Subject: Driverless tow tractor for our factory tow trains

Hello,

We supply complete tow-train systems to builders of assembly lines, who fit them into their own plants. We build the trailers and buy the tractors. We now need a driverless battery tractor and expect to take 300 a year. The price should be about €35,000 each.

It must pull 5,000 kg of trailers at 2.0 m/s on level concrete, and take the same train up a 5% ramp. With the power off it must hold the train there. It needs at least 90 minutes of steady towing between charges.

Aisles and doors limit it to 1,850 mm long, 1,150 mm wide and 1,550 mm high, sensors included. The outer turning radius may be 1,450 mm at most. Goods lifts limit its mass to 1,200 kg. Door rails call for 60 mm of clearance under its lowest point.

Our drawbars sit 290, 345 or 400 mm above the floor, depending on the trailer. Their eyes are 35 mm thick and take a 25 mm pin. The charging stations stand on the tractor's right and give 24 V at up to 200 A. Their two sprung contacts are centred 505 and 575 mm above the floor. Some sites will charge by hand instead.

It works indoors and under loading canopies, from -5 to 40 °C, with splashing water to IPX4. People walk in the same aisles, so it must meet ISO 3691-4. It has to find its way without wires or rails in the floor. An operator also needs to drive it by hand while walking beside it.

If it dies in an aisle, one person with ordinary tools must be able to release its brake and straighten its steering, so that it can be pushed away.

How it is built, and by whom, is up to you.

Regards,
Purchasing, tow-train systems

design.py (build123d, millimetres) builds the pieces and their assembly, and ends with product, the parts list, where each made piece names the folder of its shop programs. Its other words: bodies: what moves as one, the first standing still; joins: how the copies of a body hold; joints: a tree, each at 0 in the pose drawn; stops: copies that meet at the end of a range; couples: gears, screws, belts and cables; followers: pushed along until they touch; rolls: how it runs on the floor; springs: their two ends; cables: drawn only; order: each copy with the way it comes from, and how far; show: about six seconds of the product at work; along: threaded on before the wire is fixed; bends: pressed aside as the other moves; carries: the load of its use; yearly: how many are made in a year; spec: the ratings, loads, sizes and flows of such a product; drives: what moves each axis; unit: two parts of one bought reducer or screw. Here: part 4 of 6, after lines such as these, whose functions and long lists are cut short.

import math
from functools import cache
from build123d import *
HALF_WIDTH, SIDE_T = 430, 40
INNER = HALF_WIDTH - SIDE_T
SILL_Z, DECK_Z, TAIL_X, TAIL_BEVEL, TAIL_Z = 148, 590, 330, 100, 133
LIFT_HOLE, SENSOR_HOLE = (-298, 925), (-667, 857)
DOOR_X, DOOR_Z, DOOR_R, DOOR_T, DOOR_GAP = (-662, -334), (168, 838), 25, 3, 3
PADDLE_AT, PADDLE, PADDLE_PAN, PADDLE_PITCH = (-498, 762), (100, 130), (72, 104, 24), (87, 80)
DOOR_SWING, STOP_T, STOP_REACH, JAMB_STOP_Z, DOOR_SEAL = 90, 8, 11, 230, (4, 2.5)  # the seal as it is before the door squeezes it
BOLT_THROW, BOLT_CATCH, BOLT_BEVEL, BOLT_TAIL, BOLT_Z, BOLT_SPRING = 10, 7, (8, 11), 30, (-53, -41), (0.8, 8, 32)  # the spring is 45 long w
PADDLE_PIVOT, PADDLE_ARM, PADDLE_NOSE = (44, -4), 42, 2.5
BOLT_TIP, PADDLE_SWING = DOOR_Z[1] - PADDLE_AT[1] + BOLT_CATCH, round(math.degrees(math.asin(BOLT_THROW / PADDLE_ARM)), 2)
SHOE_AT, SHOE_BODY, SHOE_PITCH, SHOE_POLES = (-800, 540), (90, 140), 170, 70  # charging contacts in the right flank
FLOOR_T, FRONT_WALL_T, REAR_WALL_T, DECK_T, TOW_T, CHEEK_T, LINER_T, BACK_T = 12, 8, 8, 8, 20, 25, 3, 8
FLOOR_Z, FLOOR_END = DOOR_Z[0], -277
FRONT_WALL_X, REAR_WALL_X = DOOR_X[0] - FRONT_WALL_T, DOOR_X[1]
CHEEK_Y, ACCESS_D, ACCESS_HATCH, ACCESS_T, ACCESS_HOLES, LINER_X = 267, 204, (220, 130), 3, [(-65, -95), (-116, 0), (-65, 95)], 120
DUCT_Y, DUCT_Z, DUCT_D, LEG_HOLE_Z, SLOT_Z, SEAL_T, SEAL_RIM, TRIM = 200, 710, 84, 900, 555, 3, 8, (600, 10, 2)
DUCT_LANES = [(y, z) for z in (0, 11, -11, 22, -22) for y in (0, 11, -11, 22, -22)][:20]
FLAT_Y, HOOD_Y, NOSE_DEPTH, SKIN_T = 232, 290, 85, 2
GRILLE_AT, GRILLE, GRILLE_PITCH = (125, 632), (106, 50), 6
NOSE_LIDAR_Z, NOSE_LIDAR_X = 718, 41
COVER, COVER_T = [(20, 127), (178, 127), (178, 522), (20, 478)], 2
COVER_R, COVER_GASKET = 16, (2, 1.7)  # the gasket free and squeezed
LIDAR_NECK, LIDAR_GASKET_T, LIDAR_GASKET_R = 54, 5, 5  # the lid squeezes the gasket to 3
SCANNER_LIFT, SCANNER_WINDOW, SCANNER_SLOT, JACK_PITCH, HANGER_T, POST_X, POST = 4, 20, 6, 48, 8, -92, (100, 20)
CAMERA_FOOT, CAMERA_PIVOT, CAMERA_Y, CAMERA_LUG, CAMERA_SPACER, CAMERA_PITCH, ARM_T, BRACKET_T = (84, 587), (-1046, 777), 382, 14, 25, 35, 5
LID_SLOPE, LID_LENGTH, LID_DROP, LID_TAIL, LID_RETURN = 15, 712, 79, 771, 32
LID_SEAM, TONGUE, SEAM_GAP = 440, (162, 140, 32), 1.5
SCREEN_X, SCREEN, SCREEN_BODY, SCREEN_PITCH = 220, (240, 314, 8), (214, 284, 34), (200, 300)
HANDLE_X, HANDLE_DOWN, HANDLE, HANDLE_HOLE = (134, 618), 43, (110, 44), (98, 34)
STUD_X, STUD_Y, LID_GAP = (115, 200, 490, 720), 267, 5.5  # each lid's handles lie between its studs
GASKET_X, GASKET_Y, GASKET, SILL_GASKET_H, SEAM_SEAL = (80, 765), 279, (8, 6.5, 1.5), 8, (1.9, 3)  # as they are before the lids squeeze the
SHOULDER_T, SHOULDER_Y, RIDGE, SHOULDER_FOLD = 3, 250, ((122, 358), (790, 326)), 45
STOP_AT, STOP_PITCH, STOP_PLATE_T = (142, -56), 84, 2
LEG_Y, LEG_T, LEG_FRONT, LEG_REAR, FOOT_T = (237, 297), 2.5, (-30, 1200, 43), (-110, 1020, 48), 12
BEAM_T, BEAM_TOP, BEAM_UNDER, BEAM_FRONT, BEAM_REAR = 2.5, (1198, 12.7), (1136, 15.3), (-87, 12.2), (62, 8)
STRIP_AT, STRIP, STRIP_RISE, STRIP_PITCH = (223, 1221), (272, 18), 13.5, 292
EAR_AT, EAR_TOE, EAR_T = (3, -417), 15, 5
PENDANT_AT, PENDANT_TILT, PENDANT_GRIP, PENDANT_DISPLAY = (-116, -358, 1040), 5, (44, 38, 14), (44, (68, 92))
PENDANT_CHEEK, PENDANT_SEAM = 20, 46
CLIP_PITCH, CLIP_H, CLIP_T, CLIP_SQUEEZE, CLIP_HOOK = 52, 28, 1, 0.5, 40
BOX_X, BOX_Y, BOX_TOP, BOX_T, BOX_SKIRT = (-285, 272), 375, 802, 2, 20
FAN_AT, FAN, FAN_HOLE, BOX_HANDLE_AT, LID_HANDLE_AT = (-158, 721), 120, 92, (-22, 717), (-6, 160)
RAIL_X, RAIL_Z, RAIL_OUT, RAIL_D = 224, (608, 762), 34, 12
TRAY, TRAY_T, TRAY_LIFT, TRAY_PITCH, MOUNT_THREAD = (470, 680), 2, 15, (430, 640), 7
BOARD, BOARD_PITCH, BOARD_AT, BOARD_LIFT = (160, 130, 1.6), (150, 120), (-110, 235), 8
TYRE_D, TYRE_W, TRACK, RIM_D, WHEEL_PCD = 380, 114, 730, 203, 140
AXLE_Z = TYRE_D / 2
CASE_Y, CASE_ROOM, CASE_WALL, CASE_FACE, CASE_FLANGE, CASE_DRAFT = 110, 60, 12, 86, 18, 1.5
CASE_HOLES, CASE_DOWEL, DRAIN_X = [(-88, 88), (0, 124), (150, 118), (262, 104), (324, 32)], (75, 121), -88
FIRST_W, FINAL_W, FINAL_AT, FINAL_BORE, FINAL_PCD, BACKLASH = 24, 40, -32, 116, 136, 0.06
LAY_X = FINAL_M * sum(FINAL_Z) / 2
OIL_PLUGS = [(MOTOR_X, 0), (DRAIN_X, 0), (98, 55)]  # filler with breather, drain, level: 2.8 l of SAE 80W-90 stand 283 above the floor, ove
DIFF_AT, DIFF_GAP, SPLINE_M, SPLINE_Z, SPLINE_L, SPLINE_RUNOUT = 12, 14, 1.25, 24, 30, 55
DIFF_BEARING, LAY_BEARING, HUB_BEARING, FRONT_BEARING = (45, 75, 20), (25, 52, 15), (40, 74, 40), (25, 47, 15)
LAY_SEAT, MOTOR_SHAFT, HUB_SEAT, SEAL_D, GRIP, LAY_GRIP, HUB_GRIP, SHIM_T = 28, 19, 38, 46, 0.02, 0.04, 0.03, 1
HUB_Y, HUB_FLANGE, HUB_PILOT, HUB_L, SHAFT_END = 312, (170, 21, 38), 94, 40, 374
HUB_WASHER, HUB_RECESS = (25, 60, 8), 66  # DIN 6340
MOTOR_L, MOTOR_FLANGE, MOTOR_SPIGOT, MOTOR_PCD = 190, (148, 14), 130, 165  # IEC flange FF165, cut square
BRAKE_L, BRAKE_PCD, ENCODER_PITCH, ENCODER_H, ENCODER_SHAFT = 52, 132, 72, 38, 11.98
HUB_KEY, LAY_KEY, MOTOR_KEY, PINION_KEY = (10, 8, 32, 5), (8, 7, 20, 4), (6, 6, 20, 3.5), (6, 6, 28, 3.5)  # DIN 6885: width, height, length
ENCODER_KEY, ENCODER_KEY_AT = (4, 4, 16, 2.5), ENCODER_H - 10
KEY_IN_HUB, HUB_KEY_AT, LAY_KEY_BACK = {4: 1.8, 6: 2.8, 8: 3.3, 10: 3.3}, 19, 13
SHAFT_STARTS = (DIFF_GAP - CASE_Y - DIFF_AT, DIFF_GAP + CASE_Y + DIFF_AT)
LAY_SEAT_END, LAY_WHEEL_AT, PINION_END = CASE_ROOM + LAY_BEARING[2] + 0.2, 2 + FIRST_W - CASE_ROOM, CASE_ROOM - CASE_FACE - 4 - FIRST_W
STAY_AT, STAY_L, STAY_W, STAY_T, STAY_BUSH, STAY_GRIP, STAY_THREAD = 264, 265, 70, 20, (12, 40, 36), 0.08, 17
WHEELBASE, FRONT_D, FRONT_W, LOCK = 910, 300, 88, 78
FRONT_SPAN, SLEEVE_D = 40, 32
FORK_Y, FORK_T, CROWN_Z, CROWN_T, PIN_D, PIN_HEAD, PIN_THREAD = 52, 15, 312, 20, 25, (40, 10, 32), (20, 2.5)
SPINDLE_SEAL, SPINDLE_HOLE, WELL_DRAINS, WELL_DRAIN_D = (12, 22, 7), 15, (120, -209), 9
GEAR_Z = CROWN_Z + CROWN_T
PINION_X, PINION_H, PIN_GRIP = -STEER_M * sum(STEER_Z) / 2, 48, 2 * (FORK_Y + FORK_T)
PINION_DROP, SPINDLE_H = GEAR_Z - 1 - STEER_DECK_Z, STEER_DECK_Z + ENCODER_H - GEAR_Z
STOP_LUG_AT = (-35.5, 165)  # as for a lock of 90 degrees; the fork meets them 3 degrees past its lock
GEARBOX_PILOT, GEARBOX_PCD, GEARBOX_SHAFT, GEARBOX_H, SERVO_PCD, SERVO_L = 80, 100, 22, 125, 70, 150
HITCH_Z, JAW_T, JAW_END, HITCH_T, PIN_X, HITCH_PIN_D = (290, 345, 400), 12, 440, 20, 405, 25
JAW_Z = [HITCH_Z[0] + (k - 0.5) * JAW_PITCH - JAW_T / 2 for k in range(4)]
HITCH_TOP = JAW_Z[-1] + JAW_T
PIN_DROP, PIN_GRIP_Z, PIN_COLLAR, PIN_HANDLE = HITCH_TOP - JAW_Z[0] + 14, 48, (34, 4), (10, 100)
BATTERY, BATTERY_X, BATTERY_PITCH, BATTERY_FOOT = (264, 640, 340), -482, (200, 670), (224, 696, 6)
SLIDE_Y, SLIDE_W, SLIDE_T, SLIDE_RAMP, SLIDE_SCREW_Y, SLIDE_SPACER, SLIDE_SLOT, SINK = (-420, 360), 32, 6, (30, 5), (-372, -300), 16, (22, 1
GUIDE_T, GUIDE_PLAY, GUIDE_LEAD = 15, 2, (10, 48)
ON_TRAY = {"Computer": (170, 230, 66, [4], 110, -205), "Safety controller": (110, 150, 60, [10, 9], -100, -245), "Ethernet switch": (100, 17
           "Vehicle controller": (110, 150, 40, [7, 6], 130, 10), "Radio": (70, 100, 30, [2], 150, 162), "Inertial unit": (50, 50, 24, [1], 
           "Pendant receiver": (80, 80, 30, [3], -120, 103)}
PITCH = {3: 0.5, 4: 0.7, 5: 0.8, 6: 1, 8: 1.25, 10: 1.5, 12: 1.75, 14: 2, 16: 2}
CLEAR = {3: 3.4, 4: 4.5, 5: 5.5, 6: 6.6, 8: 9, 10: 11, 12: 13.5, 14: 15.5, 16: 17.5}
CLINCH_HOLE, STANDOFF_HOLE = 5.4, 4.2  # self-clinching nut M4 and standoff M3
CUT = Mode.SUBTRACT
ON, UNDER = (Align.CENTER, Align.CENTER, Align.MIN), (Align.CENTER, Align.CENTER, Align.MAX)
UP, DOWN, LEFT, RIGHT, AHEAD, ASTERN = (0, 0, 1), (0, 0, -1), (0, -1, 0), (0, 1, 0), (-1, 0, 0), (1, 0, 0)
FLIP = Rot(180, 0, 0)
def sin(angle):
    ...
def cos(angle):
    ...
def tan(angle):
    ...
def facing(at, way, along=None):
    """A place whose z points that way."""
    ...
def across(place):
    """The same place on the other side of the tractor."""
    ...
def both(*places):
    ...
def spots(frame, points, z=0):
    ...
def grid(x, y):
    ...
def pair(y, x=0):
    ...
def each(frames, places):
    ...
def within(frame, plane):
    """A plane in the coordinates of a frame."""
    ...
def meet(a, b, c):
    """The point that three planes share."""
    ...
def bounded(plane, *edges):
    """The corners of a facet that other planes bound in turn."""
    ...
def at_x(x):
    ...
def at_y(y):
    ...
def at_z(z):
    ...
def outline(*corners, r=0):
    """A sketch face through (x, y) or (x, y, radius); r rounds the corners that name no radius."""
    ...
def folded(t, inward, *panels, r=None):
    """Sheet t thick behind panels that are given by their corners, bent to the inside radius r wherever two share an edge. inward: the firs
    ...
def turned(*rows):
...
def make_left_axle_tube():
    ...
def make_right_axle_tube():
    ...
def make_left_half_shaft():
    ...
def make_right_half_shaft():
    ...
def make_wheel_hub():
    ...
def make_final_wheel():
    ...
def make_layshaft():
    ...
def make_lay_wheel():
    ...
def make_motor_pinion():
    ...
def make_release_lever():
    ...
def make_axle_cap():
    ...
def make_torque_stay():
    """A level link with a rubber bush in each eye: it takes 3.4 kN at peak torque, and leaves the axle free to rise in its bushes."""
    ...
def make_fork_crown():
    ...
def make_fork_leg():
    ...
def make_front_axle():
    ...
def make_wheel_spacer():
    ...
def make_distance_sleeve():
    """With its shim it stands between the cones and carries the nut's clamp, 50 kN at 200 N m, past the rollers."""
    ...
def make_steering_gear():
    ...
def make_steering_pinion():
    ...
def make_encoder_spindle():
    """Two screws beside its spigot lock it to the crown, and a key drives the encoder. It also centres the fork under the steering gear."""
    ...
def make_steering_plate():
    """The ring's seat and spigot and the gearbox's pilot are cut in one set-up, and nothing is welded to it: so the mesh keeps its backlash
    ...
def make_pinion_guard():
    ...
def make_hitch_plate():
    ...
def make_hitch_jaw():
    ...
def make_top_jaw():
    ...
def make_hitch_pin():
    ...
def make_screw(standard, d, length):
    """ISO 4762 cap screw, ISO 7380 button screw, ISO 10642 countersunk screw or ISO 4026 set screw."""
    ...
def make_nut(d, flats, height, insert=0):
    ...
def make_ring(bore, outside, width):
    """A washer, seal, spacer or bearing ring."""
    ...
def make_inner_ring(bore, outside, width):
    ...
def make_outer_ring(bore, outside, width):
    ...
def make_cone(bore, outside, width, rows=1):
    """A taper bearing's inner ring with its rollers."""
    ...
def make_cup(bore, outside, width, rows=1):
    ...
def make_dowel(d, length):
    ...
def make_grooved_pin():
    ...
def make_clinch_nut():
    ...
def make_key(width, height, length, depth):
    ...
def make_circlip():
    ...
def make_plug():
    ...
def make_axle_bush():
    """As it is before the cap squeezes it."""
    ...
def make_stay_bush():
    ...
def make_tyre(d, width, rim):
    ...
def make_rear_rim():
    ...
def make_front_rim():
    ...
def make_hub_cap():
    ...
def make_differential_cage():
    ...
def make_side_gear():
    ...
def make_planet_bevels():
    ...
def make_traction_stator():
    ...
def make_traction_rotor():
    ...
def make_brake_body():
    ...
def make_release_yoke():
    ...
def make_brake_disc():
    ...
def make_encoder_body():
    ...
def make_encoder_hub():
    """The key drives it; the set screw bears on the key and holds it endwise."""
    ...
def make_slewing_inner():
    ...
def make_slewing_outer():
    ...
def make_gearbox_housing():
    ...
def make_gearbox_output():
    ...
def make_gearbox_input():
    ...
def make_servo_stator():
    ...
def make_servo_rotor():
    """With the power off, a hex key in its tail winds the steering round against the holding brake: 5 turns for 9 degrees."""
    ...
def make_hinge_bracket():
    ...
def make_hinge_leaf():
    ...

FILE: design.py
def make_paddle_pan():
    """The bolt's guide stands on its back."""
    (y, z), (back, front), seat = PADDLE_PIVOT, BOLT_Z, BOLT_TAIL - BOLT_SPRING[2]
    with BuildPart() as pan:
        block(*PADDLE, (0, 2), 15)
        block(*PADDLE_PAN[:2], (-PADDLE_PAN[2], 0), 4)
        block(26, (seat - 4, y + 6), (front + 3, -PADDLE_PAN[2]))
        block(26, (seat - 4, BOLT_TIP - 15), (back - 3, front + 3))
        block(66, 98, (-22, 2), 4, CUT)
        block(14.1, (seat, BOLT_TIP), (back - 0.05, front + 0.05), mode=CUT)
        block(6.4, (y - BOLT_THROW - 3, y + PADDLE_NOSE), (front, -22), mode=CUT)
        drill([facing((35, y, z), ASTERN)], 4.1, 70)
        drill(PADDLE_HOLES, CLEAR[4], 2)
    return pan.part


def make_paddle():
    """Pulled out at its lower edge, its arm draws the bolt down."""
    y, z = PADDLE_PIVOT
    with BuildPart() as paddle:
        block(56, (-14, y + 3), (-3, 1.5), 3)
        rod(20, 1, 5, (0, 16))
        block(2, (10, 22), (2, 5), mode=CUT)
        block(6, (y - 2, y + 2), (z - PADDLE_ARM, z))
        for radius, length, depth in ((4, 65, 0), (2, 69.8, 0), (PADDLE_NOSE, 6, PADDLE_ARM)):
            with Locations(facing((0, y, z - depth), ASTERN)):
                Cylinder(radius, length)
    return paddle.part


def make_door_bolt():
    """Its bevel of 54 degrees rides over the door's frame, and its slot lets it do so without the paddle."""
    (back, front), y = BOLT_Z, PADDLE_PIVOT[0]
    with BuildPart() as bolt:
        with BuildSketch(Plane.YZ):
            add(outline((BOLT_TAIL, front), (BOLT_TIP, front), (BOLT_TIP, back + BOLT_BEVEL[1]), (BOLT_TIP - BOLT_BEVEL[0], back), (BOLT_TAIL, back)))
        extrude(amount=7, both=True)
        block(6.4, (y - PADDLE_NOSE, y + PADDLE_NOSE + BOLT_THROW + 1), BOLT_Z, mode=CUT)
    return bolt.part


def make_door_seal():  # only the lip that fills the gap
    (lip, depth), length, height = DOOR_SEAL, DOOR_X[1] - DOOR_X[0], DOOR_Z[1] - DOOR_Z[0]
    with BuildPart() as seal:
        with BuildSketch(at_z(-DOOR_T)):
            with Locations((sum(DOOR_X) / 2, sum(DOOR_Z) / 2)):
                RectangleRounded(length, height, DOOR_R)
                RectangleRounded(length - 2 * lip, height - 2 * lip, DOOR_R - lip, mode=CUT)
        extrude(amount=depth)
    return seal.part


def make_latch_case():
    with BuildPart() as case:
        block((-44, 0), 42, (0, 16), 3)
        block((-41, 0), 14.1, (4.95, 14.05), mode=CUT)
        block((-24 - BOLT_THROW, -16), 8.1, (14, 16), mode=CUT)
        drill(LATCH_HOLES, CLEAR[4], 16)
    return case.part


def make_latch_bolt():
    """The hitch pin's own weight pushes it back, by a bevel of 57 degrees."""
    with BuildPart() as bolt:
        with BuildSketch(Plane.XZ):
            add(outline((-28, 5), (7, 5), (7, 5.5), (1.5, 14), (-28, 14)))
        extrude(amount=7, both=True)
        block((-24, -16), 8, (14, 24))
    return bolt.part


def make_side_sensor():
    with BuildPart() as sensor:
        block(22, 28, (0, 1), 2)
        rod(12.1, -SIDE_T + 5, 0)
        rod(10, -2, 1, mode=CUT)
    return sensor.part


def barbs(length, width, wall):
    """Catches at both ends of a part that snaps into a sheet."""
    for side in (-1, 1):
        extrude(Plane.XZ * outline((side * length / 2, -wall), (side * (length / 2 + 0.6), -wall), (side * length / 2, -wall - 5)), width / 2, both=True)


def make_handle():
    length, width = HANDLE_HOLE[0] - 0.2, HANDLE_HOLE[1] - 0.2
    with BuildPart() as handle:
        block(*HANDLE, (0, 2), 3)
        block(length, width, (-18, 0))
        barbs(length, 14, SKIN_T)
        block(length - 3, width - 3, (-16.5, 2), mode=CUT)
        block(length - 3, (width / 2 - 8, width / 2 - 1), (-1, 2))
    return handle.part


def filter_case(depth):
    """The louvred case that snaps into the wall; its mat isn't drawn."""
    block(FAN, FAN, (0, 12), 4)
    block(FAN_HOLE - 0.2, FAN_HOLE - 0.2, (-depth, 0))
    barbs(FAN_HOLE - 0.2, 20, BOX_T)
    block(FAN_HOLE - 3.2, FAN_HOLE - 3.2, (-12, 4), mode=CUT)
    with Locations((0, 0, 4)):
        with GridLocations(0, 7.5, 1, 15):
            Box(FAN - 6, 4, 8, align=ON, mode=CUT)


def make_filter_fan():
    with BuildPart() as fan:
        filter_case(34)
        revolve(turned((36, -34), (86, -34), (86, -12), (36, -12)), Axis.Z, mode=CUT)
        block(90, 6, (-34, -30))
    return fan.part


def make_outlet_filter():
    with BuildPart() as outlet:
        filter_case(12)
    return outlet.part


def make_box_rail():
    half = (RAIL_Z[1] - RAIL_Z[0]) / 2
    with BuildPart() as rail:
        with BuildLine(Plane.YZ):
            FilletPolyline((-half, 0), (-half, RAIL_OUT), (half, RAIL_OUT), (half, 0), radius=14)
        with BuildSketch():
            with Locations((0, -half)):
                Circle(RAIL_D / 2)
        sweep()
        drill(RAIL_HOLES, 6, 12)
    return rail.part


def make_ball_stud():
    ball = -LID_GAP - 6
    with BuildPart() as stud:
        revolve(turned((0, 5), (4, 5), (4, 0), (5, 0), (5, ball), (6.2, ball), (6.2, ball - 1.5), (3, ball - 5), (0, ball - 5)), Axis.Z)
        with BuildSketch():
            RegularPolygon(4, 6, major_radius=False)
        extrude(amount=-3.5)
    return stud.part


def make_stud_socket():
    with BuildPart() as socket:
        revolve(turned((5, 2), (15, 2), (15, 0), (11, 0), (11, -SHOULDER_T), (12.4, -SHOULDER_T), (10, -6), (5, -6)), Axis.Z)
    return socket.part


def make_cable_duct():
    length = BOX_X[0] - REAR_WALL_X
    with BuildPart() as duct:
        revolve(turned((DUCT_D - 8, -3), (DUCT_D + 1.4, -3), (DUCT_D + 1.4, 0), (DUCT_D, 0), (DUCT_D, length + BOX_T), (DUCT_D + 10, length + BOX_T), (DUCT_D + 10, length + 6), (DUCT_D - 8, length + 6)), Axis.Z)
        rod(DUCT_D, length - 20, length - 18)
        drill(spots(Pos(0, 0, length), DUCT_LANES), 8, 25)
    return duct.part

def make_grommet(hole, wall, bore):
    with BuildPart() as grommet:
        revolve(turned((bore, 1.5), (hole + 3, 1.5), (hole + 4, 0), (hole, 0), (hole, -wall), (hole + 1.4, -wall), (hole - 1, -wall - 2.5), (bore, -wall - 2.5)), Axis.Z)
        block((0, hole), 0.2, (-wall - 3, 2), mode=CUT)  # slit, to go round a plugged lead
    return grommet.part


def make_edge_trim():
    length, leg, wall = TRIM
    with BuildPart() as trim:
        block((-wall, FRONT_WALL_T + wall), length, (-leg, 2 * wall))
        fillet(trim.edges().filter_by(Axis.Y).group_by(Axis.Z)[-1], 2 * wall)
        block((0, FRONT_WALL_T), length, (-leg, 0), mode=CUT)
    return trim.part


def make_gasket(length, height):
    width, _, wall = GASKET
    with BuildPart() as gasket:
        with BuildSketch(Plane.YZ):
            add(outline((-width / 2, 0), (width / 2, 0), (width / 2, height, 3), (-width / 2, height, 3)))
            offset(amount=-wall, mode=CUT)
        extrude(amount=length)
    return gasket.part


def make_seam_seal():  # only the lip that fills the seam
    width, depth = SEAM_SEAL
    side = bounded(within(LID, Plane(LID_CHAMFER)), Plane.XY, at_x(LID_SEAM), at_z(4 - LID_DROP), at_x(LID_SEAM + width))
    with BuildPart() as seal:
        add(folded(depth, DOWN, [*tongue(0), *tongue(width)[::-1]], side, [(p.X, -p.Y, p.Z) for p in side], r=2 * SKIN_T - depth))
    return seal.part


def make_nose_seal():  # only the lip that fills the seam
    with BuildPart() as seal:
        add(folded(SKIN_T, ASTERN, *nose_panels(NOSE_EDGE, [z + SEAM_SEAL[0] for z in NOSE_EDGE])))
    return seal.part


def make_tray_mount():
    with BuildPart() as mount:
        rod(20, 0, TRAY_LIFT)
        rod(6, -10, 0)
        rod(6, TRAY_LIFT - MOUNT_THREAD, TRAY_LIFT, mode=CUT)
    return mount.part


def make_lidar():
    with BuildPart() as lidar:
        block(65, 65, (0, 36), 5)
        with BuildSketch(at_z(6)):
            with GridLocations(62, 7, 2, 8):
                Rectangle(12, 3)
        extrude(amount=30, mode=CUT)
        rod(LIDAR_NECK, 36, 41)
        with Locations(facing((0, -30, 24), LEFT)):
            Cylinder(7, 58, align=ON)
        drill(LIDAR_HOLES, 3, 6)
    return lidar.part


def make_lidar_dome():
    with BuildPart() as dome:
        revolve(turned((0, 41), (46, 41), (46, 65, 22), (0, 65)), Axis.Z)
    return dome.part


def make_camera():
    with BuildPart() as camera:
        for z, size, r in ((6, 52, 24), (14, 58, 26), (52, 62, 18), (57, 58, 17)):
            with BuildSketch(Plane((0, 36, z))):
                RectangleRounded(size, size, r)
        loft(ruled=True)
        with BuildSketch(Plane((0, 36, 57))):
            RectangleRounded(50, 50, 14)
        extrude(amount=-1, mode=CUT)
        with Locations(*[(0, 36 + side * y, 6) for side in (-1, 1) for y in (5, 10, 15, 20)]):
            Box(60, 2.5, 7, align=ON, mode=CUT)  # cooling ribs
        with BuildSketch(Plane.YZ):
            add(outline((-9, -9, 9), (9, -9, 5), (24, 8), (12, 22), (-9, 9, 5)))
            Circle(3, mode=CUT)
        extrude(amount=CAMERA_LUG / 2, both=True)
    return camera.part


def make_scanner():
    with BuildPart() as scanner:
        revolve(turned((0, 0), (70, 0), (78, SCANNER_WINDOW), (0, SCANNER_WINDOW)), Axis.Z)
        block(80, 80, (SCANNER_WINDOW, 100), 8)
        drill(SCANNER_HOLES, 6, 11)
    return scanner.part


def make_screen():
    with BuildPart() as screen:
        block(*SCREEN[:2], (0, SCREEN[2]), 5)
        chamfer(screen.edges().group_by(Axis.Z)[-1], 1.5)
        block(SCREEN[0] - 24, SCREEN[1] - 24, (SCREEN[2] - 0.4, SCREEN[2]), mode=CUT)
        block(*SCREEN_BODY[:2], (-SCREEN_BODY[2], 0), 4)
        drill(SCREEN_HOLES, 4, 6.8)
    return screen.part


def switch_body():
    rod(22, -14, 0)
    rod(20, -40, -14)


@cache
def make_button(key=False):
    with BuildPart() as button:
        revolve(turned((0, 0), (32, 0), (32, 5), (29, 8), (26, 8), (26, 10, 1.5), (0, 10)), Axis.Z)
        switch_body()
        if key:
            with BuildSketch(Plane.XZ):
                add(outline((-4, 10), (4, 10), (4, 16), (12, 20, 3), (12, 36, 6), (-12, 36, 6), (-12, 20, 3), (-4, 16)))
                with Locations((0, 30)):
                    Circle(2.5, mode=CUT)
            extrude(amount=1.2, both=True)
    return button.part


def make_stop_body():
    with BuildPart() as body:
        revolve(turned((0, 0), (54, 0), (54, 3), (34, 7), (34, 12), (0, 12)), Axis.Z)
        switch_body()
    return body.part


def make_stop_head():
    with BuildPart() as head:
        revolve(turned((0, 12), (32, 12), (32, 30), (40, 32), (40, 43, 4), (0, 44)), Axis.Z)
    return head.part


def make_antenna():
    with BuildPart() as antenna:
        revolve(turned((0, 0), (60, 0), (54, 24, 10), (0, 24)), Axis.Z)
        rod(22, -14, 0)
    return antenna.part


def make_speaker():
    with BuildPart() as speaker:
        with BuildSketch():
            SlotOverall(GRILLE[0] + 14, GRILLE[1] + 10)
        extrude(amount=-8)
        with BuildSketch():
            SlotOverall(*GRILLE)
        extrude(amount=-5, mode=CUT)
        rod(44, -32, -8)
    return speaker.part


def make_light_strip():
    with BuildPart() as light:
        block(STRIP_PITCH + 14, STRIP[1] + 4, (-BEAM_T - 10, -BEAM_T), 3)
        with BuildSketch():
            SlotOverall(STRIP[0] - 0.6, STRIP[1] - 0.6)
        extrude(amount=-BEAM_T)
        drill(STRIP_HOLES, 4, BEAM_T + 8)
    return light.part


def make_pendant_head():
    half = [(45, 98, 8), (45, PENDANT_CHEEK, 3), (36, PENDANT_CHEEK, 3), (36, 36, 3)]
    section = outline((0, 114, 90), *half, *[(-y, *rest) for y, *rest in half[::-1]])
    with BuildPart() as head:
        with BuildSketch(at_x(-42)):
            add(section)
        extrude(amount=104)
        fillet(head.faces().filter_by(Plane.YZ).edges(), 2)
        with BuildSketch(at_x(PENDANT_SEAM)):  # seam of the rear cap
            add(section)
            offset(amount=-0.8, mode=CUT)
        extrude(amount=1, mode=CUT)
        block((-42, -41), *PENDANT_DISPLAY, mode=CUT)
    return head.part


def make_pendant_display():
    with BuildPart() as display:
        block((-42, -41), *PENDANT_DISPLAY)
    return display.part


def make_pendant_grip():
    with BuildPart() as grip:
        block(*PENDANT_GRIP[:2], (-130, 36), PENDANT_GRIP[2])
        block((-36, 24), 48, (CLIP_H / 2, 36), 10)  # the neck rests on the clip
        rod(24, -186, -130, (-4, 0))
    return grip.part


def make_pendant_clip():
    """Its jaws are drawn as they are before the grip spreads them; their lips hook behind it and let go at about 20 N."""
    x, y, r = PENDANT_GRIP[0] / 2, PENDANT_GRIP[1] / 2 - CLIP_SQUEEZE, PENDANT_GRIP[2]
    knee, lip, waist = x - r + r * tan(CLIP_HOOK / 2), x - r + r * sin(CLIP_HOOK), y - r + r * cos(CLIP_HOOK)
    jaw = [(-54, waist), (-lip, waist), (-knee, y, r), (knee, y, r), (lip, waist), (lip + 1, waist), (x - 1, y - 1)]
    with BuildPart() as clip:
        with BuildSketch(within(CLIP, Plane(PENDANT))):
            add(outline(*jaw, *[(p[0], p[1] + CLIP_T, *p[2:]) for p in jaw[::-1]]))
            mirror(about=Plane.XZ)
        extrude(amount=CLIP_H / 2, both=True)
        block(66, 2 * CLIP_H, (-10, 0), mode=CUT)
        block(66, CLIP_H + 10, (0, CLIP_T))
        drill(CLIP_SCREWS, CLEAR[4], CLIP_T, CLIP)
    return clip.part


def sockets(row):
    """Where a unit's sockets or covered studs stand on its top."""
    length, width, height, counts = row[:4]
    return [(length / 2 - 12 - 16 * j, (k - (count - 1) / 2) * (width - 8) / count, height + 8) for j, count in enumerate(counts) for k in range(count)]


def make_unit(name):
    row = UNITS[name][0]
    length, width, height = row[:3]
    with BuildPart() as unit:
        block(length, width, (0, height), 4)
        block(min(length - 10, 60), width + 24, (0, 3), 4)
        if length > 100:
            with Locations((-14, 0, height - 8)):
                with GridLocations(0, 12, 1, int(width / 12) - 1):
                    Box(length - 40, 7, 8, align=ON, mode=CUT)
        with Locations(*sockets(row)):
            Box(12, 11, 8, align=UNDER)
        drill(spots(Pos(0, 0, 3), pair(width + 12)), CLEAR[4 if name in ON_TRAY else 6], 3)
    return unit.part


def make_battery():
    end = BATTERY[1] / 2
    with BuildPart() as battery:
        block(*BATTERY[:2], (0, BATTERY[2]), 8)
        block(*BATTERY_FOOT[:2], (0, BATTERY_FOOT[2]), 6)
        block(150, 2 * end + 76, (170, 184), 16)  # a bow handle at each end
        for side in (-1, 1):
            block(122, tuple(sorted((side * end, side * (end + 26)))), (170, 184), mode=CUT)
        block((-20, 88), (225, 295), (BATTERY[2], BATTERY[2] + 26), 3)  # 350 A plug
        block((-20, 40), (130, 210), (BATTERY[2], BATTERY[2] + 18), 3)  # charging, auxiliary, key and CAN sockets
        block(70, (-end - 24, -end), (270, 304))  # socket for charging by hand, behind the left door
        drill(spots(Pos(0, 0, BATTERY_FOOT[2]), grid(*BATTERY_PITCH)), CLEAR[8], BATTERY_FOOT[2])
    return battery.part


def make_charging_shoe():
    """Its two plates stand 2 proud of the flank, for the charger's sprung collector."""
    with BuildPart() as shoe:
        block(SHOE_BODY[0] + 20, SHOE_PITCH + 26, (-6, 0), 6)
        block(*SHOE_BODY, (0, SIDE_T), 6)
        for _, y in pair(SHOE_POLES):
            block(76, (y - 20, y + 20), (SIDE_T, SIDE_T + 2), 4)
        drill(spots(Location(), pair(SHOE_PITCH)), CLEAR[6], 6)
    return shoe.part


# ---------------------------------------------------------------- assembly

SCREWS = {  # standard, thread, length, places; all are set with thread lock
    "Oval cover screw": ("ISO7380", 6, 12, OVAL_SCREWS), "Corner cover screw": ("ISO7380", 5, 10, COVER_SCREWS), "Nose screw": ("ISO7380", 5, 8, NOSE_SCREWS),
    "Paddle screw": ("ISO7380", 4, 8, PADDLE_SCREWS), "Hinge screw": ("ISO4762", 6, 20, HINGE_SCREWS), "Latch screw": ("ISO4762", 4, 22, LATCH_SCREWS),
    "Lidar screw": ("ISO7380", 3, 8, LIDAR_SCREWS), "Scanner screw": ("ISO7380", 6, 16, SCANNER_SCREWS), "Hanger screw": ("ISO4762", 6, 20, HANGER_SCREWS),
    "Bracket screw": ("ISO7380", 4, 10, BRACKET_SCREWS), "Yoke screw": ("ISO7380", 4, 10, YOKE_SCREWS), "Pivot screw": ("ISO4762", 6, 16, PIVOT_SCREWS),
    "Screen screw": ("ISO7380", 4, 8, SCREEN_SCREWS), "Stop plate screw": ("ISO7380", 4, 8, STOP_SCREWS), "Rail screw": ("ISO7380", 6, 12, RAIL_SCREWS),
    "Box screw": ("ISO4762", 8, 10, BOX_SCREWS), "Box lid screw": ("ISO7380", 4, 10, BOX_LID_SCREWS), "Tray screw": ("ISO7380", 6, 8, TRAY_SCREWS),
    "Board screw": ("ISO7380", 3, 8, BOARD_SCREWS), "Drive plate screw": ("ISO4762", 8, 16, PLATE_SCREWS), "Controller screw": ("ISO7380", 4, 8, TRAY_UNIT_SCREWS),
    "Drive screw": ("ISO7380", 6, 10, PLATE_UNIT_SCREWS), "Battery screw": ("ISO4762", 8, 25, BATTERY_SCREWS), "Shoe screw": ("ISO4762", 6, 16, SHOE_SCREWS),
    "Foot screw": ("ISO4762", 8, 20, FOOT_SCREWS), "Hatch screw": ("ISO7380", 4, 8, HATCH_SCREWS), "Light screw": ("ISO7380", 4, 8, STRIP_SCREWS),
    "Gland screw": ("ISO7380", 4, 8, GLAND_SCREWS), "Clip screw": ("ISO7380", 4, 6, CLIP_SCREWS), "Case screw": ("ISO4762", 8, 30, CASE_SCREWS),
    "Tube screw": ("ISO4762", 10, 25, TUBE_SCREWS), "Motor screw": ("ISO4762", 10, 25, MOTOR_SCREWS), "Final wheel screw": ("ISO4762", 10, 30, FINAL_SCREWS),
    "Pinion screw": ("ISO4762", 8, 20, [ROTOR * Pos(0, 0, PINION_END - 2) * FLIP]), "Brake screw": ("ISO4762", 6, 60, BRAKE_SCREWS), "Encoder screw": ("ISO7380", 4, 8, ENCODER_SCREWS),
    "Wheel bolt": ("ISO4762", 12, 25, WHEEL_BOLTS), "Axle cap bolt": ("ISO4762", 14, 50, CAP_SCREWS), "Stay screw": ("ISO4762", 12, 50, STAY_SCREWS),
    "Inner ring screw": ("ISO4762", 8, 30, INNER_RING_SCREWS), "Fork screw": ("ISO4762", 8, 30, FORK_SCREWS), "Slewing ring screw": ("ISO4762", 8, 30, SLEW_SCREWS),
    "Deck screw": ("ISO4762", 10, 30, DECK_SCREWS), "Guard screw": ("ISO4762", 6, 12, NIP_SCREWS), "Gearbox screw": ("ISO4762", 6, 20, GEARBOX_SCREWS), "Servo screw": ("ISO4762", 5, 16, SERVO_SCREWS),
    "Pinion set screw": ("ISO4026", 6, 10, [PINION * PINION_SCREW * Pos(0, 0, -1)]), "Encoder set screw": ("ISO4026", 4, 5, each(ENCODER_HUBS, [HUB_SCREW * Pos(0, 0, -0.01)])),
    "Coupling set screw": ("ISO4026", 4, 6, [GEARBOX * INPUT_SCREW * Pos(0, 0, -0.5)]), "Hitch bolt": ("ISO4762", 16, 40, HITCH_SCREWS),
    "Post screw": ("ISO4762", 10, 40, POST_SCREWS), "Jack screw": ("ISO4026", 5, 10, JACK_SCREWS), "Slide screw": ("ISO10642", 6, 16, SLIDE_SCREWS), "Camera arm screw": ("ISO4762", 6, 40, ARM_SCREWS),
    "Spindle screw": ("ISO4762", 5, 30, SPINDLE_SCREWS), "Axle hatch screw": ("ISO7380", 6, 16, ACCESS_SCREWS), "Gate screw": ("ISO4762", 6, 20, GATE_SCREWS),
    "Flank rail screw": ("ISO4762", 8, 20, FLANK_RAIL_SCREWS)}
PANEL_NUTS = [place * Pos(0, 0, -wall - 4) for places, wall in ((WELL_BUTTONS, 3), (SIDE_BUTTONS, SHOULDER_T), (STOPS, STOP_PLATE_T), ([ANTENNA, TAIL_STOP], BOX_T)) for place in places]
SIDE_GEARS = [side * Pos(0, 0, start) for side, start in zip(OUTWARD, SHAFT_STARTS)]
DIFF_BEARINGS = each(HALVES, [Pos(0, 0, CASE_ROOM)])
LAY_BEARINGS = each(HALVES, [Pos(LAY_X, 0, CASE_ROOM)])
HUB_BEARINGS = each(HUBS, [Pos(0, 0, -HUB_BEARING[2])])
FRONT_BEARINGS = each(SPINDLES, [Pos(0, 0, FRONT_SPAN / 2 + FRONT_BEARING[2]) * FLIP])
REAR_WHEELS = each(OUTWARD, [Pos(0, 0, TRACK / 2)])
DOOR_STOPS = [at_y(s * (HALF_WIDTH - DOOR_T - STOP_T / 2)).location * at for at in (Pos(DOOR_X[1] - 55, DOOR_Z[1]), Pos(DOOR_X[1], JAMB_STOP_Z) * Rot(0, 0, -90)) for s in (-1, 1)]
HITCH_PIN = Pos(PIN_X, 0, HITCH_TOP)


def put(piece, *places):
    return [place * piece for place in places]


def screws(name):
    return put(make_screw(*SCREWS[name][:3]), *SCREWS[name][3])


def grommets(name):
    return put(make_grommet(*GROMMETS[name][:3]), *GROMMETS[name][3])


def turned_over(place, thickness):
    """A flat piece on the other side, with its other face out."""
    return across(place) * Pos(0, 0, thickness) * FLIP


def unit(name):
    return UNITS[name][1] * make_unit(name)


if __name__ == "__main__":
    assembly = Compound(children=[
        Pos(0, 0, FLOOR_Z) * make_floor(),  # Floor-1
        at_x(FRONT_WALL_X).location * make_front_bulkhead(),  # Front bulkhead-1
        at_x(REAR_WALL_X).location * make_rear_bulkhead(),  # Rear bulkhead-1
        STEER_DECK * make_steering_deck(),  # Steering deck-1
        *put(make_steering_stop(), *[STEER_DECK * Rot(0, 0, s * (LOCK - 90)) * facing((STOP_LUG_AT[0], s * STOP_LUG_AT[1], 0), (s, 0, 0), (0, s, 0)) for s in (-1, 1)]),  # Steering stop
        *put(make_guard_post(), *POSTS),  # Guard post
        *put(make_battery_guide(), Pos(BATTERY_X, 0, FLOOR_Z), Pos(BATTERY_X, 0, FLOOR_Z + GUIDE_T) * Rot(0, 180, 0)),  # Battery guide
        *put(make_axle_cheek(), at_y(-CHEEK_Y).location, at_y(CHEEK_Y + CHEEK_T).location),  # Axle cheek
        at_x(TAIL_X).location * make_tow_plate(),  # Tow plate-1
        STAY * Pos(0, STAY_L, STAY_BUSH[2]) * make_stay_lug(),  # Stay lug-1
        SHELF_AT * make_scanner_shelf(),  # Scanner shelf-1
        Pos(0, 0, DECK_Z) * make_rear_deck(),  # Rear deck-1
        at_y(-INNER).location * make_left_side_plate(),  # Left side plate-1
        at_y(INNER).location * make_right_side_plate(),  # Right side plate-1
        *put(make_wheel_liner(), *[Pos(0, s * (INNER + CHEEK_Y + CHEEK_T) / 2) for s in (-1, 1)]),  # Wheel liner
        NOSE * make_left_corner_plate(),  # Left corner plate-1
        NOSE * make_right_corner_plate(),  # Right corner plate-1
        BACK * make_hood_back(),  # Hood back-1
        LID * make_left_shoulder(),  # Left shoulder-1
        LID * make_right_shoulder(),  # Right shoulder-1
        *put(make_slot_backing(), *BACKINGS),  # Slot backing
        LEDGE * Pos(meet(at_z(-SHOULDER_T), within(LEDGE, Plane(BACK)), at_y(0)).X, 0) * make_rear_sill(),  # Rear sill-1
        *put(make_door_stop(), *DOOR_STOPS),  # Door stop
        Location() * make_belly_pan(),  # Belly pan-1

        HALVES[0] * make_motor_case(),  # Motor case-1
        HALVES[1] * make_cover_case(),  # Cover case-1
        *put(make_dowel(8, 24), *spots(AXLE, pair(2 * CASE_DOWEL[1], CASE_DOWEL[0]), -12)),  # Case dowel
        *put(make_plug(), *spots(AXLE, OIL_PLUGS, CASE_FACE)),  # Oil plug
        AXLE * make_differential_cage(),  # Differential cage-1
        AXLE * facing((0, 0, DIFF_AT), ASTERN, UP) * make_planet_bevels(),  # Planet bevels-1
        *put(make_side_gear(), *SIDE_GEARS),  # Side gear
        AXLE * Pos(0, 0, FINAL_AT) * make_final_wheel(),  # Final wheel-1
        *put(make_cone(*DIFF_BEARING), *DIFF_BEARINGS),  # Differential bearing cone
        *put(make_cup(*DIFF_BEARING), *DIFF_BEARINGS),  # Differential bearing cup
        *put(make_ring(60, DIFF_BEARING[1] - 0.1, SHIM_T), *each(DIFF_BEARINGS, [Pos(0, 0, DIFF_BEARING[2])])),  # Differential shim
        LAY * make_layshaft(),  # Layshaft-1
        LAY * Pos(LAY_SEAT / 2, 0, LAY_WHEEL_AT - LAY_KEY_BACK) * make_key(*LAY_KEY),  # Layshaft key-1
        LAY * Pos(0, 0, LAY_WHEEL_AT - FIRST_W) * make_lay_wheel(),  # Lay wheel-1
        *put(make_inner_ring(*LAY_BEARING), *LAY_BEARINGS),  # Layshaft bearing inner ring
        *put(make_outer_ring(*LAY_BEARING), *LAY_BEARINGS),  # Layshaft bearing outer ring
        MOTOR * make_traction_stator(),  # Traction motor stator-1
        ROTOR * make_traction_rotor(),  # Traction motor rotor-1
        MOTOR * Pos(0, 0, -4) * make_ring(25, 40, 7),  # Input seal-1
        *put(make_key(*MOTOR_KEY), *[ROTOR * Pos(MOTOR_SHAFT / 2, 0, z) for z in (PINION_END + 13, MOTOR_L + 14)]),  # Motor key
        ROTOR * Pos(0, 0, PINION_END) * make_motor_pinion(),  # Motor pinion-1
        ROTOR * Pos(0, 0, PINION_END - 2) * make_ring(8.4, 24, 2),  # Pinion washer-1
        BRAKE * make_brake_body(),  # Brake body-1
        ROTOR * Pos(0, 0, MOTOR_L) * make_brake_disc(),  # Brake disc-1
        RELEASE * make_release_yoke(),  # Release yoke-1
        RELEASE * RELEASE_HOLE * make_release_lever(),  # Release lever-1
        ENCODERS[0] * make_encoder_body(),  # Traction encoder-1
        ENCODER_HUBS[0] * make_encoder_hub(),  # Traction encoder hub-1
        *put(make_key(*ENCODER_KEY), *each(ENCODER_HUBS, [Pos(ENCODER_SHAFT / 2, 0, ENCODER_KEY_AT)])),  # Encoder key
        HALVES[0] * Pos(0, 0, CASE_FACE) * make_left_axle_tube(),  # Left axle tube-1
        HALVES[1] * Pos(0, 0, CASE_FACE) * make_right_axle_tube(),  # Right axle tube-1
        *put(make_tube_flange(), *each(HALVES, [Pos(0, 0, CASE_FACE)])),  # Tube flange
        *put(make_ring(SEAL_D, 62, 8), *each(HUB_BEARINGS, [Pos(0, 0, -12)])),  # Hub seal
        SIDE_GEARS[0] * make_left_half_shaft(),  # Left half shaft-1
        SIDE_GEARS[1] * make_right_half_shaft(),  # Right half shaft-1
        *put(make_cone(*HUB_BEARING, 2), *HUB_BEARINGS),  # Hub bearing cone
        *put(make_cup(*HUB_BEARING, 2), *HUB_BEARINGS),  # Hub bearing cup
        *put(make_circlip(), *HUBS),  # Circlip
        *put(make_key(*HUB_KEY), *each(HUBS, [Pos(HUB_SEAT / 2, 0, HUB_KEY_AT)])),  # Hub key
        *put(make_wheel_hub(), *HUBS),  # Wheel hub
        *put(make_ring(*HUB_WASHER), *each(HUBS, [Pos(0, 0, HUB_L)])),  # Hub washer
        *put(make_nut(24, 36, 12), *each(HUBS, [Pos(0, 0, HUB_L + HUB_WASHER[2])])),  # Hub nut
        *put(make_hub_cap(), *HUBS),  # Hub cap
        *put(make_rear_rim(), *REAR_WHEELS),  # Rear rim
        *put(make_tyre(TYRE_D, TYRE_W, RIM_D), *REAR_WHEELS),  # Rear tyre
        *put(make_axle_bush(), *each(OUTWARD, [Pos(0, 0, CHEEK_Y) * Rot(0, 0, turn) for turn in (0, 180)])),  # Axle bush

        *put(make_axle_cap(), *[at_y(y).location * Pos(0, AXLE_Z) for y in (-CHEEK_Y, CHEEK_Y + CHEEK_T)]),  # Axle cap
        STAY * Pos(0, 0, (STAY_BUSH[2] - STAY_T) / 2) * make_torque_stay(),  # Torque stay-1
        *put(make_stay_bush(), STAY, STAY * Pos(0, STAY_L)),  # Stay bush
        *put(make_axle_hatch(), *ACCESS),  # Axle hatch
        GATE * make_release_gate(),  # Release gate-1

        STEER * Pos(0, 0, CROWN_Z) * make_fork_crown(),  # Fork crown-1
        *put(make_fork_leg(), *[Pos(-WHEELBASE, 0, FRONT_D / 2) * at_y(y).location for y in (-FORK_Y, FORK_Y + FORK_T)]),  # Fork leg
        STEER * Pos(0, 0, GEAR_Z) * make_steering_gear(),  # Steering gear-1
        SLEW_AT * make_slewing_inner(),  # Slewing bearing inner ring-1
        SLEW_AT * make_slewing_outer(),  # Slewing bearing outer ring-1
        STEER * Pos(0, 0, GEAR_Z) * make_encoder_spindle(),  # Encoder spindle-1
        SPINDLES[0] * make_front_rim(),  # Front rim-1
        SPINDLES[0] * make_tyre(FRONT_D, FRONT_W, 127),  # Front tyre-1
        *put(make_cone(*FRONT_BEARING), *FRONT_BEARINGS),  # Front bearing cone
        *put(make_cup(*FRONT_BEARING), *FRONT_BEARINGS),  # Front bearing cup
        *put(make_ring(32, 47, 7), *each(FRONT_BEARINGS, [FLIP * Pos(0, 0, 1)])),  # Front seal
        *put(make_wheel_spacer(), *each(FRONT_BEARINGS, [FLIP])),  # Wheel spacer
        SPINDLES[1] * Pos(0, 0, -FRONT_SPAN / 2) * make_distance_sleeve(),  # Distance sleeve-1
        *put(make_ring(PIN_D + 0.1, 35, SHIM_T), *each(SPINDLES, [Pos(0, 0, FORK_Y - SHIM_T)]), SPINDLES[1] * Pos(0, 0, FRONT_SPAN / 2 - SHIM_T)),  # Wheel shim
        SPINDLES[0] * Pos(0, 0, PIN_GRIP / 2) * make_front_axle(),  # Front axle-1
        SPINDLES[1] * Pos(0, 0, PIN_GRIP / 2) * make_ring(21, 37, 3),  # Front axle washer-1
        SPINDLES[1] * Pos(0, 0, PIN_GRIP / 2 + 3) * make_nut(20, 30, 18, 6),  # Front axle nut-1
        GEARBOX * make_gearbox_housing(),  # Steering gearbox housing-1
        PINION * Pos(0, 0, -PINION_DROP) * make_gearbox_output(),  # Steering gearbox output-1
        GEARBOX * make_gearbox_input(),  # Steering gearbox input-1
        PINION * Pos(GEARBOX_SHAFT / 2, 0, 28) * make_key(*PINION_KEY),  # Steering key-1
        PINION * make_steering_pinion(),  # Steering pinion-1
        SERVO * make_servo_stator(),  # Steering motor stator-1
        SERVO * make_servo_rotor(),  # Steering motor rotor-1
        STEER_DECK * make_steering_plate(),  # Steering plate-1
        STEER_DECK * Pos(0, 0, -SPINDLE_SEAL[2]) * make_ring(*SPINDLE_SEAL),  # Spindle seal-1
        NIP * make_pinion_guard(),  # Pinion guard-1
        ENCODERS[1] * make_encoder_body(),  # Steering encoder-1
        ENCODER_HUBS[1] * make_encoder_hub(),  # Steering encoder hub-1

        at_x(TAIL_X).location * make_hitch_plate(),  # Hitch plate-1
        *put(make_hitch_jaw(), *[Pos(PIN_X, 0, z) for z in JAW_Z[:3]]),  # Hitch jaw
        Pos(PIN_X, 0, JAW_Z[3]) * make_top_jaw(),  # Top jaw-1
        HITCH_PIN * make_hitch_pin(),  # Hitch pin-1
        HITCH_PIN * facing((0, -PIN_HANDLE[1] / 2, PIN_GRIP_Z), RIGHT) * make_grooved_pin(),  # Pin handle-1
        LATCH * make_latch_case(),  # Latch case-1
        LATCH * make_latch_bolt(),  # Latch bolt-1

        *put(make_door(), FLANK, turned_over(FLANK, -DOOR_T)),  # Door
        *put(make_hinge_bracket(), *HINGES),  # Hinge bracket
        *put(make_hinge_leaf(), *HINGES),  # Hinge leaf
        *put(make_hinge_shim(), *each(HINGES, [HINGE_SEAT])),  # Hinge shim
        *put(make_door_seal(), FLANK, turned_over(FLANK, DOOR_SEAL[1] - 2 * DOOR_T)),  # Door seal
        *put(make_paddle_pan(), *PADDLES),  # Paddle pan
        *put(make_paddle(), *PADDLES),  # Paddle handle
        *put(make_door_bolt(), *PADDLES),  # Door bolt
        *put(make_ring(BOLT_SPRING[1] - 2 * BOLT_SPRING[0], *BOLT_SPRING[1:]), *BOLT_SPRINGS),  # Bolt spring
        *put(make_side_sensor(), *both(FLANK * Pos(*SENSOR_HOLE))),  # Side sensor
        *put(make_oval_cover(), *OVALS),  # Oval cover
        *put(make_flank_rail(), *FLANK_RAILS),  # Flank rail
        *put(make_corner_cover(), COVER_AT, turned_over(COVER_AT, COVER_T)),  # Corner cover
        *put(make_corner_gasket(), COVER_AT, turned_over(COVER_AT, -COVER_GASKET[0])),  # Corner gasket
        NOSE * make_nose(),  # Nose-1
        NOSE_FRONT * Pos(0, 0, -SKIN_T) * make_recess_panel(),  # Recess panel-1
        *put(make_screw_pocket(), *POCKETS),  # Screw pocket
        LIDARS[2] * make_lidar_bracket(),  # Lidar bracket-1
        NOSE_FRONT * Pos(0, NOSE_LIDAR_Z, -SKIN_T) * make_lidar_gasket(),  # Lidar gasket-1
        NOSE * make_nose_seal(),  # Nose seal-1
        *put(make_speaker(), *spots(NOSE_FRONT, [(s * GRILLE_AT[0], GRILLE_AT[1]) for s in (-1, 1)], -SKIN_T)),  # Speaker
        LID * make_front_lid(),  # Front lid-1
        LID * make_rear_lid(),  # Rear lid-1
        *put(make_gasket(GASKET_X[1] - GASKET_X[0], GASKET[1]), *spots(LEDGE, pair(2 * GASKET_Y, GASKET_X[0]))),  # Lid gasket
        LEDGE * Pos(GASKET_X[1] + GASKET[0] / 2, -GASKET_Y - GASKET[0] / 2) * Rot(0, 0, 90) * make_gasket(2 * GASKET_Y + GASKET[0], SILL_GASKET_H),  # Sill gasket-1
        LID * make_seam_seal(),  # Seam seal-1
        *put(make_clinch_nut(), *[place for places in CLINCHED.values() for place in places]),  # Clinch nut
        *put(make_ball_stud(), *STUDS),  # Ball stud
        *put(make_stud_socket(), *each(STUDS, [Pos(0, 0, -LID_GAP)])),  # Stud socket
        *put(make_handle(), *HANDLES),  # Recessed handle
        SCREEN_AT * make_screen(),  # Touchscreen-1
        *put(make_button_well(), *WELLS),  # Button well
        *put(make_button(), WELL_BUTTONS[0], SIDE_BUTTONS[0]),  # Red button
        *put(make_button(), WELL_BUTTONS[1], SIDE_BUTTONS[1]),  # Grey button
        *put(make_button(), WELL_BUTTONS[2], SIDE_BUTTONS[2]),  # Green button
        *put(make_button(True), *WELL_BUTTONS[3:5]),  # Key switch
        WELL_BUTTONS[5] * make_button(),  # Power button-1
        *put(make_stop_plate(), *STOP_PLATES),  # Stop plate
        *put(make_stop_body(), *STOPS, TAIL_STOP),  # Emergency stop
        *put(make_stop_head(), *STOPS, TAIL_STOP),  # Emergency stop head
        *put(make_nut(22, 27, 4), *PANEL_NUTS),  # Panel nut
        *put(make_scanner_guard(), *GUARDS),  # Scanner guard
        *put(make_scanner_hanger(), *SCANNERS),  # Scanner hanger
        *put(make_scanner(), *SCANNERS),  # Safety scanner
        CAMERA_BASE * make_left_camera_bracket(),  # Left camera bracket-1
        across(CAMERA_BASE) * make_right_camera_bracket(),  # Right camera bracket-1
        *put(make_ring(6.4, 14, CAMERA_SPACER), *each(ARM_SCREWS, [Pos(0, 0, -ARM_T - CAMERA_SPACER)])),  # Camera spacer
        *put(make_camera(), *CAMERAS),  # Depth camera
        *put(make_lidar(), *LIDARS),  # Lidar
        *put(make_lidar_dome(), *LIDARS),  # Lidar dome

        *put(make_leg_foot(), *FEET),  # Leg foot
        FEET[0] * make_left_leg(),  # Left gantry leg-1
        FEET[1] * make_right_leg(),  # Right gantry leg-1
        *put(make_leg_cheek(), at_y(-LEG_Y[0]).location, at_y(LEG_Y[0] + LEG_T).location),  # Leg cheek
        *put(make_beam_floor(), UNDERSIDE, turned_over(UNDERSIDE, BEAM_T)),  # Beam floor
        TOP * make_left_beam(),  # Left beam-1
        across(TOP) * make_right_beam(),  # Right beam-1
        *put(make_ear(), EAR_FACE, turned_over(EAR_FACE, -EAR_T)),  # Ear
        *put(make_beam_hatch(), *HATCHES),  # Beam hatch
        *put(make_light_strip(), *STRIPS),  # Light strip
        *put(make_gland_plate(), *GLANDS),  # Gland plate
        *grommets("Corner grommet"),  # Corner grommet
        *grommets("Beam grommet"),  # Beam grommet
        *grommets("Gland grommet"),  # Gland grommet
        *grommets("Foot grommet"),  # Foot grommet
        *grommets("Bulkhead grommet"),  # Bulkhead grommet
        *grommets("Deck grommet"),  # Deck grommet
        Pos(0, 0, SLOT_Z) * at_x(DOOR_X[0]).location * make_front_cable_seal(),  # Front cable seal-1
        Pos(0, 0, SLOT_Z) * at_x(REAR_WALL_X - SEAL_T).location * make_rear_cable_seal(),  # Rear cable seal-1
        Pos(FRONT_WALL_X, 0, DOOR_Z[1]) * make_edge_trim(),  # Edge trim-1
        *put(make_camera_yoke(), *YOKES),  # Camera yoke
        Location() * make_pendant_holder(),  # Pendant holder-1
        CLIP * make_pendant_clip(),  # Pendant clip-1
        PENDANT * make_pendant_head(),  # Pendant head-1
        PENDANT * make_pendant_display(),  # Pendant display-1
        PENDANT * make_pendant_grip(),  # Pendant grip-1

        Pos(0, 0, DECK_Z) * make_box_body(),  # Box body-1
        Pos(0, 0, DECK_Z) * at_x(BOX_X[0]).location * make_box_front(),  # Box front-1
        BOX_REAR * make_box_rear(),  # Box rear-1
        Pos(0, 0, BOX_TOP) * make_box_lid(),  # Box lid-1
        *put(make_filter_fan(), *FANS),  # Filter fan
        *put(make_outlet_filter(), *OUTLETS),  # Outlet filter
        *put(make_box_rail(), *RAILS),  # Box rail
        ANTENNA * make_antenna(),  # Antenna-1
        *put(make_cable_duct(), *DUCTS),  # Cable duct
        *put(make_tray_mount(), *TRAY_MOUNTS),  # Tray mount
        TRAY_AT * make_tray(),  # Electronics tray-1
        *put(make_ring(3, STANDOFF_HOLE, BOARD_LIFT + TRAY_T), *spots(BOARD_PLACE, grid(*BOARD_PITCH), -BOARD_LIFT - TRAY_T)),  # Board standoff
        BOARD_PLACE * make_relay_board(),  # Relay board-1
        unit("Computer"),  # Computer-1
        unit("Safety controller"),  # Safety controller-1
        unit("Ethernet switch"),  # Ethernet switch-1
        unit("Vehicle controller"),  # Vehicle controller-1
        unit("Radio"),  # Radio-1
        unit("Inertial unit"),  # Inertial unit-1
        unit("Converter"),  # Converter-1
        unit("Pendant receiver"),  # Pendant receiver-1
        PLATE_AT * make_drive_plate(),  # Drive plate-1
        unit("Traction inverter"),  # Traction inverter-1
        unit("Steering drive"),  # Steering drive-1
        unit("Contactor"),  # Contactor-1
        unit("Main fuse"),  # Main fuse-1
        unit("Steering fuse"),  # Steering fuse-1
        *put(make_battery_slide(), *SLIDES),  # Battery slide
        *put(make_ring(CLEAR[8], SLIDE_SPACER, SLIDE_T), *spots(BATTERY_AT, grid(*BATTERY_PITCH), -SLIDE_T)),  # Battery spacer
        BATTERY_AT * make_battery(),  # Battery-1
        SHOE * make_charging_shoe(),  # Charging shoe-1

        *screws("Oval cover screw"),  # Oval cover screw
        *screws("Corner cover screw"),  # Corner cover screw
        *screws("Nose screw"),  # Nose screw
        *screws("Paddle screw"),  # Paddle screw
        *screws("Hinge screw"),  # Hinge screw
        *screws("Latch screw"),  # Latch screw
        *screws("Lidar screw"),  # Lidar screw
        *screws("Scanner screw"),  # Scanner screw
        *screws("Hanger screw"),  # Hanger screw
        *screws("Bracket screw"),  # Bracket screw
        *screws("Yoke screw"),  # Yoke screw
        *screws("Pivot screw"),  # Pivot screw
        *screws("Screen screw"),  # Screen screw
        *screws("Stop plate screw"),  # Stop plate screw
        *screws("Rail screw"),  # Rail screw
        *screws("Box screw"),  # Box screw
        *screws("Box lid screw"),  # Box lid screw
        *screws("Tray screw"),  # Tray screw
        *screws("Board screw"),  # Board screw
        *screws("Drive plate screw"),  # Drive plate screw
        *screws("Controller screw"),  # Controller screw
        *screws("Drive screw"),  # Drive screw
        *screws("Battery screw"),  # Battery screw
        *screws("Shoe screw"),  # Shoe screw
        *screws("Foot screw"),  # Foot screw
        *screws("Hatch screw"),  # Hatch screw
        *screws("Light screw"),  # Light screw
        *screws("Gland screw"),  # Gland screw
        *screws("Clip screw"),  # Clip screw
        *screws("Case screw"),  # Case screw
        *screws("Tube screw"),  # Tube screw
        *screws("Motor screw"),  # Motor screw
        *screws("Final wheel screw"),  # Final wheel screw
        *screws("Pinion screw"),  # Pinion screw
        *screws("Brake screw"),  # Brake screw
        *screws("Encoder screw"),  # Encoder screw
        *screws("Wheel bolt"),  # Wheel bolt
        *screws("Axle cap bolt"),  # Axle cap bolt
        *screws("Stay screw"),  # Stay screw
        *screws("Inner ring screw"),  # Inner ring screw
        *screws("Fork screw"),  # Fork screw
        *screws("Slewing ring screw"),  # Slewing ring screw
        *screws("Deck screw"),  # Deck screw
        *screws("Guard screw"),  # Guard screw
        *screws("Gearbox screw"),  # Gearbox screw
        *screws("Servo screw"),  # Servo screw
        *screws("Pinion set screw"),  # Pinion set screw
        *screws("Encoder set screw"),  # Encoder set screw
        *screws("Coupling set screw"),  # Coupling set screw
        *screws("Hitch bolt"),  # Hitch bolt
        *screws("Post screw"),  # Post screw
        *screws("Jack screw"),  # Jack screw
        *screws("Slide screw"),  # Slide screw
        *screws("Camera arm screw"),  # Camera arm screw
        *screws("Spindle screw"),  # Spindle screw
        *screws("Axle hatch screw"),  # Axle hatch screw
        *screws("Gate screw"),  # Gate screw
        *screws("Flank rail screw"),  # Flank rail screw
    ])


# ---------------------------------------------------------------- product

RED, DARK, BLACK = "#d4141e paint", "#3c3c3e paint", "#1c1c1c paint"
S235, S355, DC01, GEAR_STEEL = "mild steel S235", "structural steel S355", "steel DC01", "case-hardening steel 16MnCr5"
MADE = [
    (S355, RED, ["Floor", "Front bulkhead", "Rear bulkhead", "Steering deck", "Steering stop", "Axle cheek", "Tow plate", "Left side plate", "Right side plate", "Hood back", "Door stop",
                 "Stay lug", "Guard post", "Battery guide", "Scanner shelf"]),
    (S235, RED, ["Rear deck", "Wheel liner", "Left corner plate", "Right corner plate", "Left shoulder", "Right shoulder", "Rear sill", "Door", "Oval cover", "Stop plate", "Leg foot",
                 "Left gantry leg", "Right gantry leg", "Leg cheek", "Beam floor", "Left beam", "Right beam", "Ear", "Beam hatch", "Pendant holder", "Slot backing", "Axle hatch", "Release gate"]),
    (DC01, DARK, ["Nose", "Recess panel", "Screw pocket", "Lidar bracket", "Belly pan"]),
    (S235, DARK, ["Front lid", "Rear lid"]),
    (DC01, "#262628 paint", ["Corner cover", "Box body", "Box front", "Box rear", "Box lid", "Gland plate"]),
    (S235, BLACK, ["Scanner guard", "Pinion guard", "Flank rail"]),
    (S355, BLACK, ["Scanner hanger", "Left camera bracket", "Right camera bracket", "Torque stay", "Axle cap", "Fork crown", "Fork leg", "Left axle tube", "Right axle tube", "Hitch plate", "Hitch jaw", "Top jaw",
                   "Tube flange", "Steering plate"]),
    ("ductile iron", BLACK, ["Motor case", "Cover case"]),
    (GEAR_STEEL, "steel", ["Final wheel", "Layshaft", "Lay wheel", "Motor pinion"]),
    ("alloy steel 42CrMo4", "blackened steel", ["Left half shaft", "Right half shaft", "Steering gear", "Steering pinion", "Wheel hub"]),
    ("alloy steel 42CrMo4", "zinc steel", ["Front axle", "Hitch pin", "Release lever"]),
    ("free-cutting steel 11SMnPb30", "zinc steel", ["Wheel spacer", "Distance sleeve", "Encoder spindle"]),
    ("aluminium 6061-T6", "black anodised aluminium", ["Camera yoke"]),
    ("aluminium 5052-H32", "aluminium", ["Drive plate"]),
    ("galvanised steel DX51D", "zinc steel", ["Electronics tray", "Hinge shim"]),
    ("acetal (POM)", "black plastic", ["Battery slide"]),
    ("rubber EPDM", "black rubber", ["Front cable seal", "Rear cable seal", "Corner gasket"]),
    ("foam", "black rubber", ["Lidar gasket"]),
    ("ABS", "black plastic", ["Button well"]),
    ("FR4", "green plastic", ["Relay board"])]


def xyz(place):
    return [round(v, 3) for v in (place.position if isinstance(place, Location) else place)]


def way(place, sign=1):
    return xyz(Plane(place).z_dir * sign)


def threads(places, d, depth, male=False, pitch=None):
    return [{"male": male, "d": d, "pitch": pitch or PITCH[d], "from": xyz(place), "to": xyz(place * Pos(0, 0, -depth))} for place in places]


def bought(name, finish, material, grams=None, **more):
    return {"bought": name, "finish": finish, "material": material, **({"grams": grams} if grams else {}), **more}
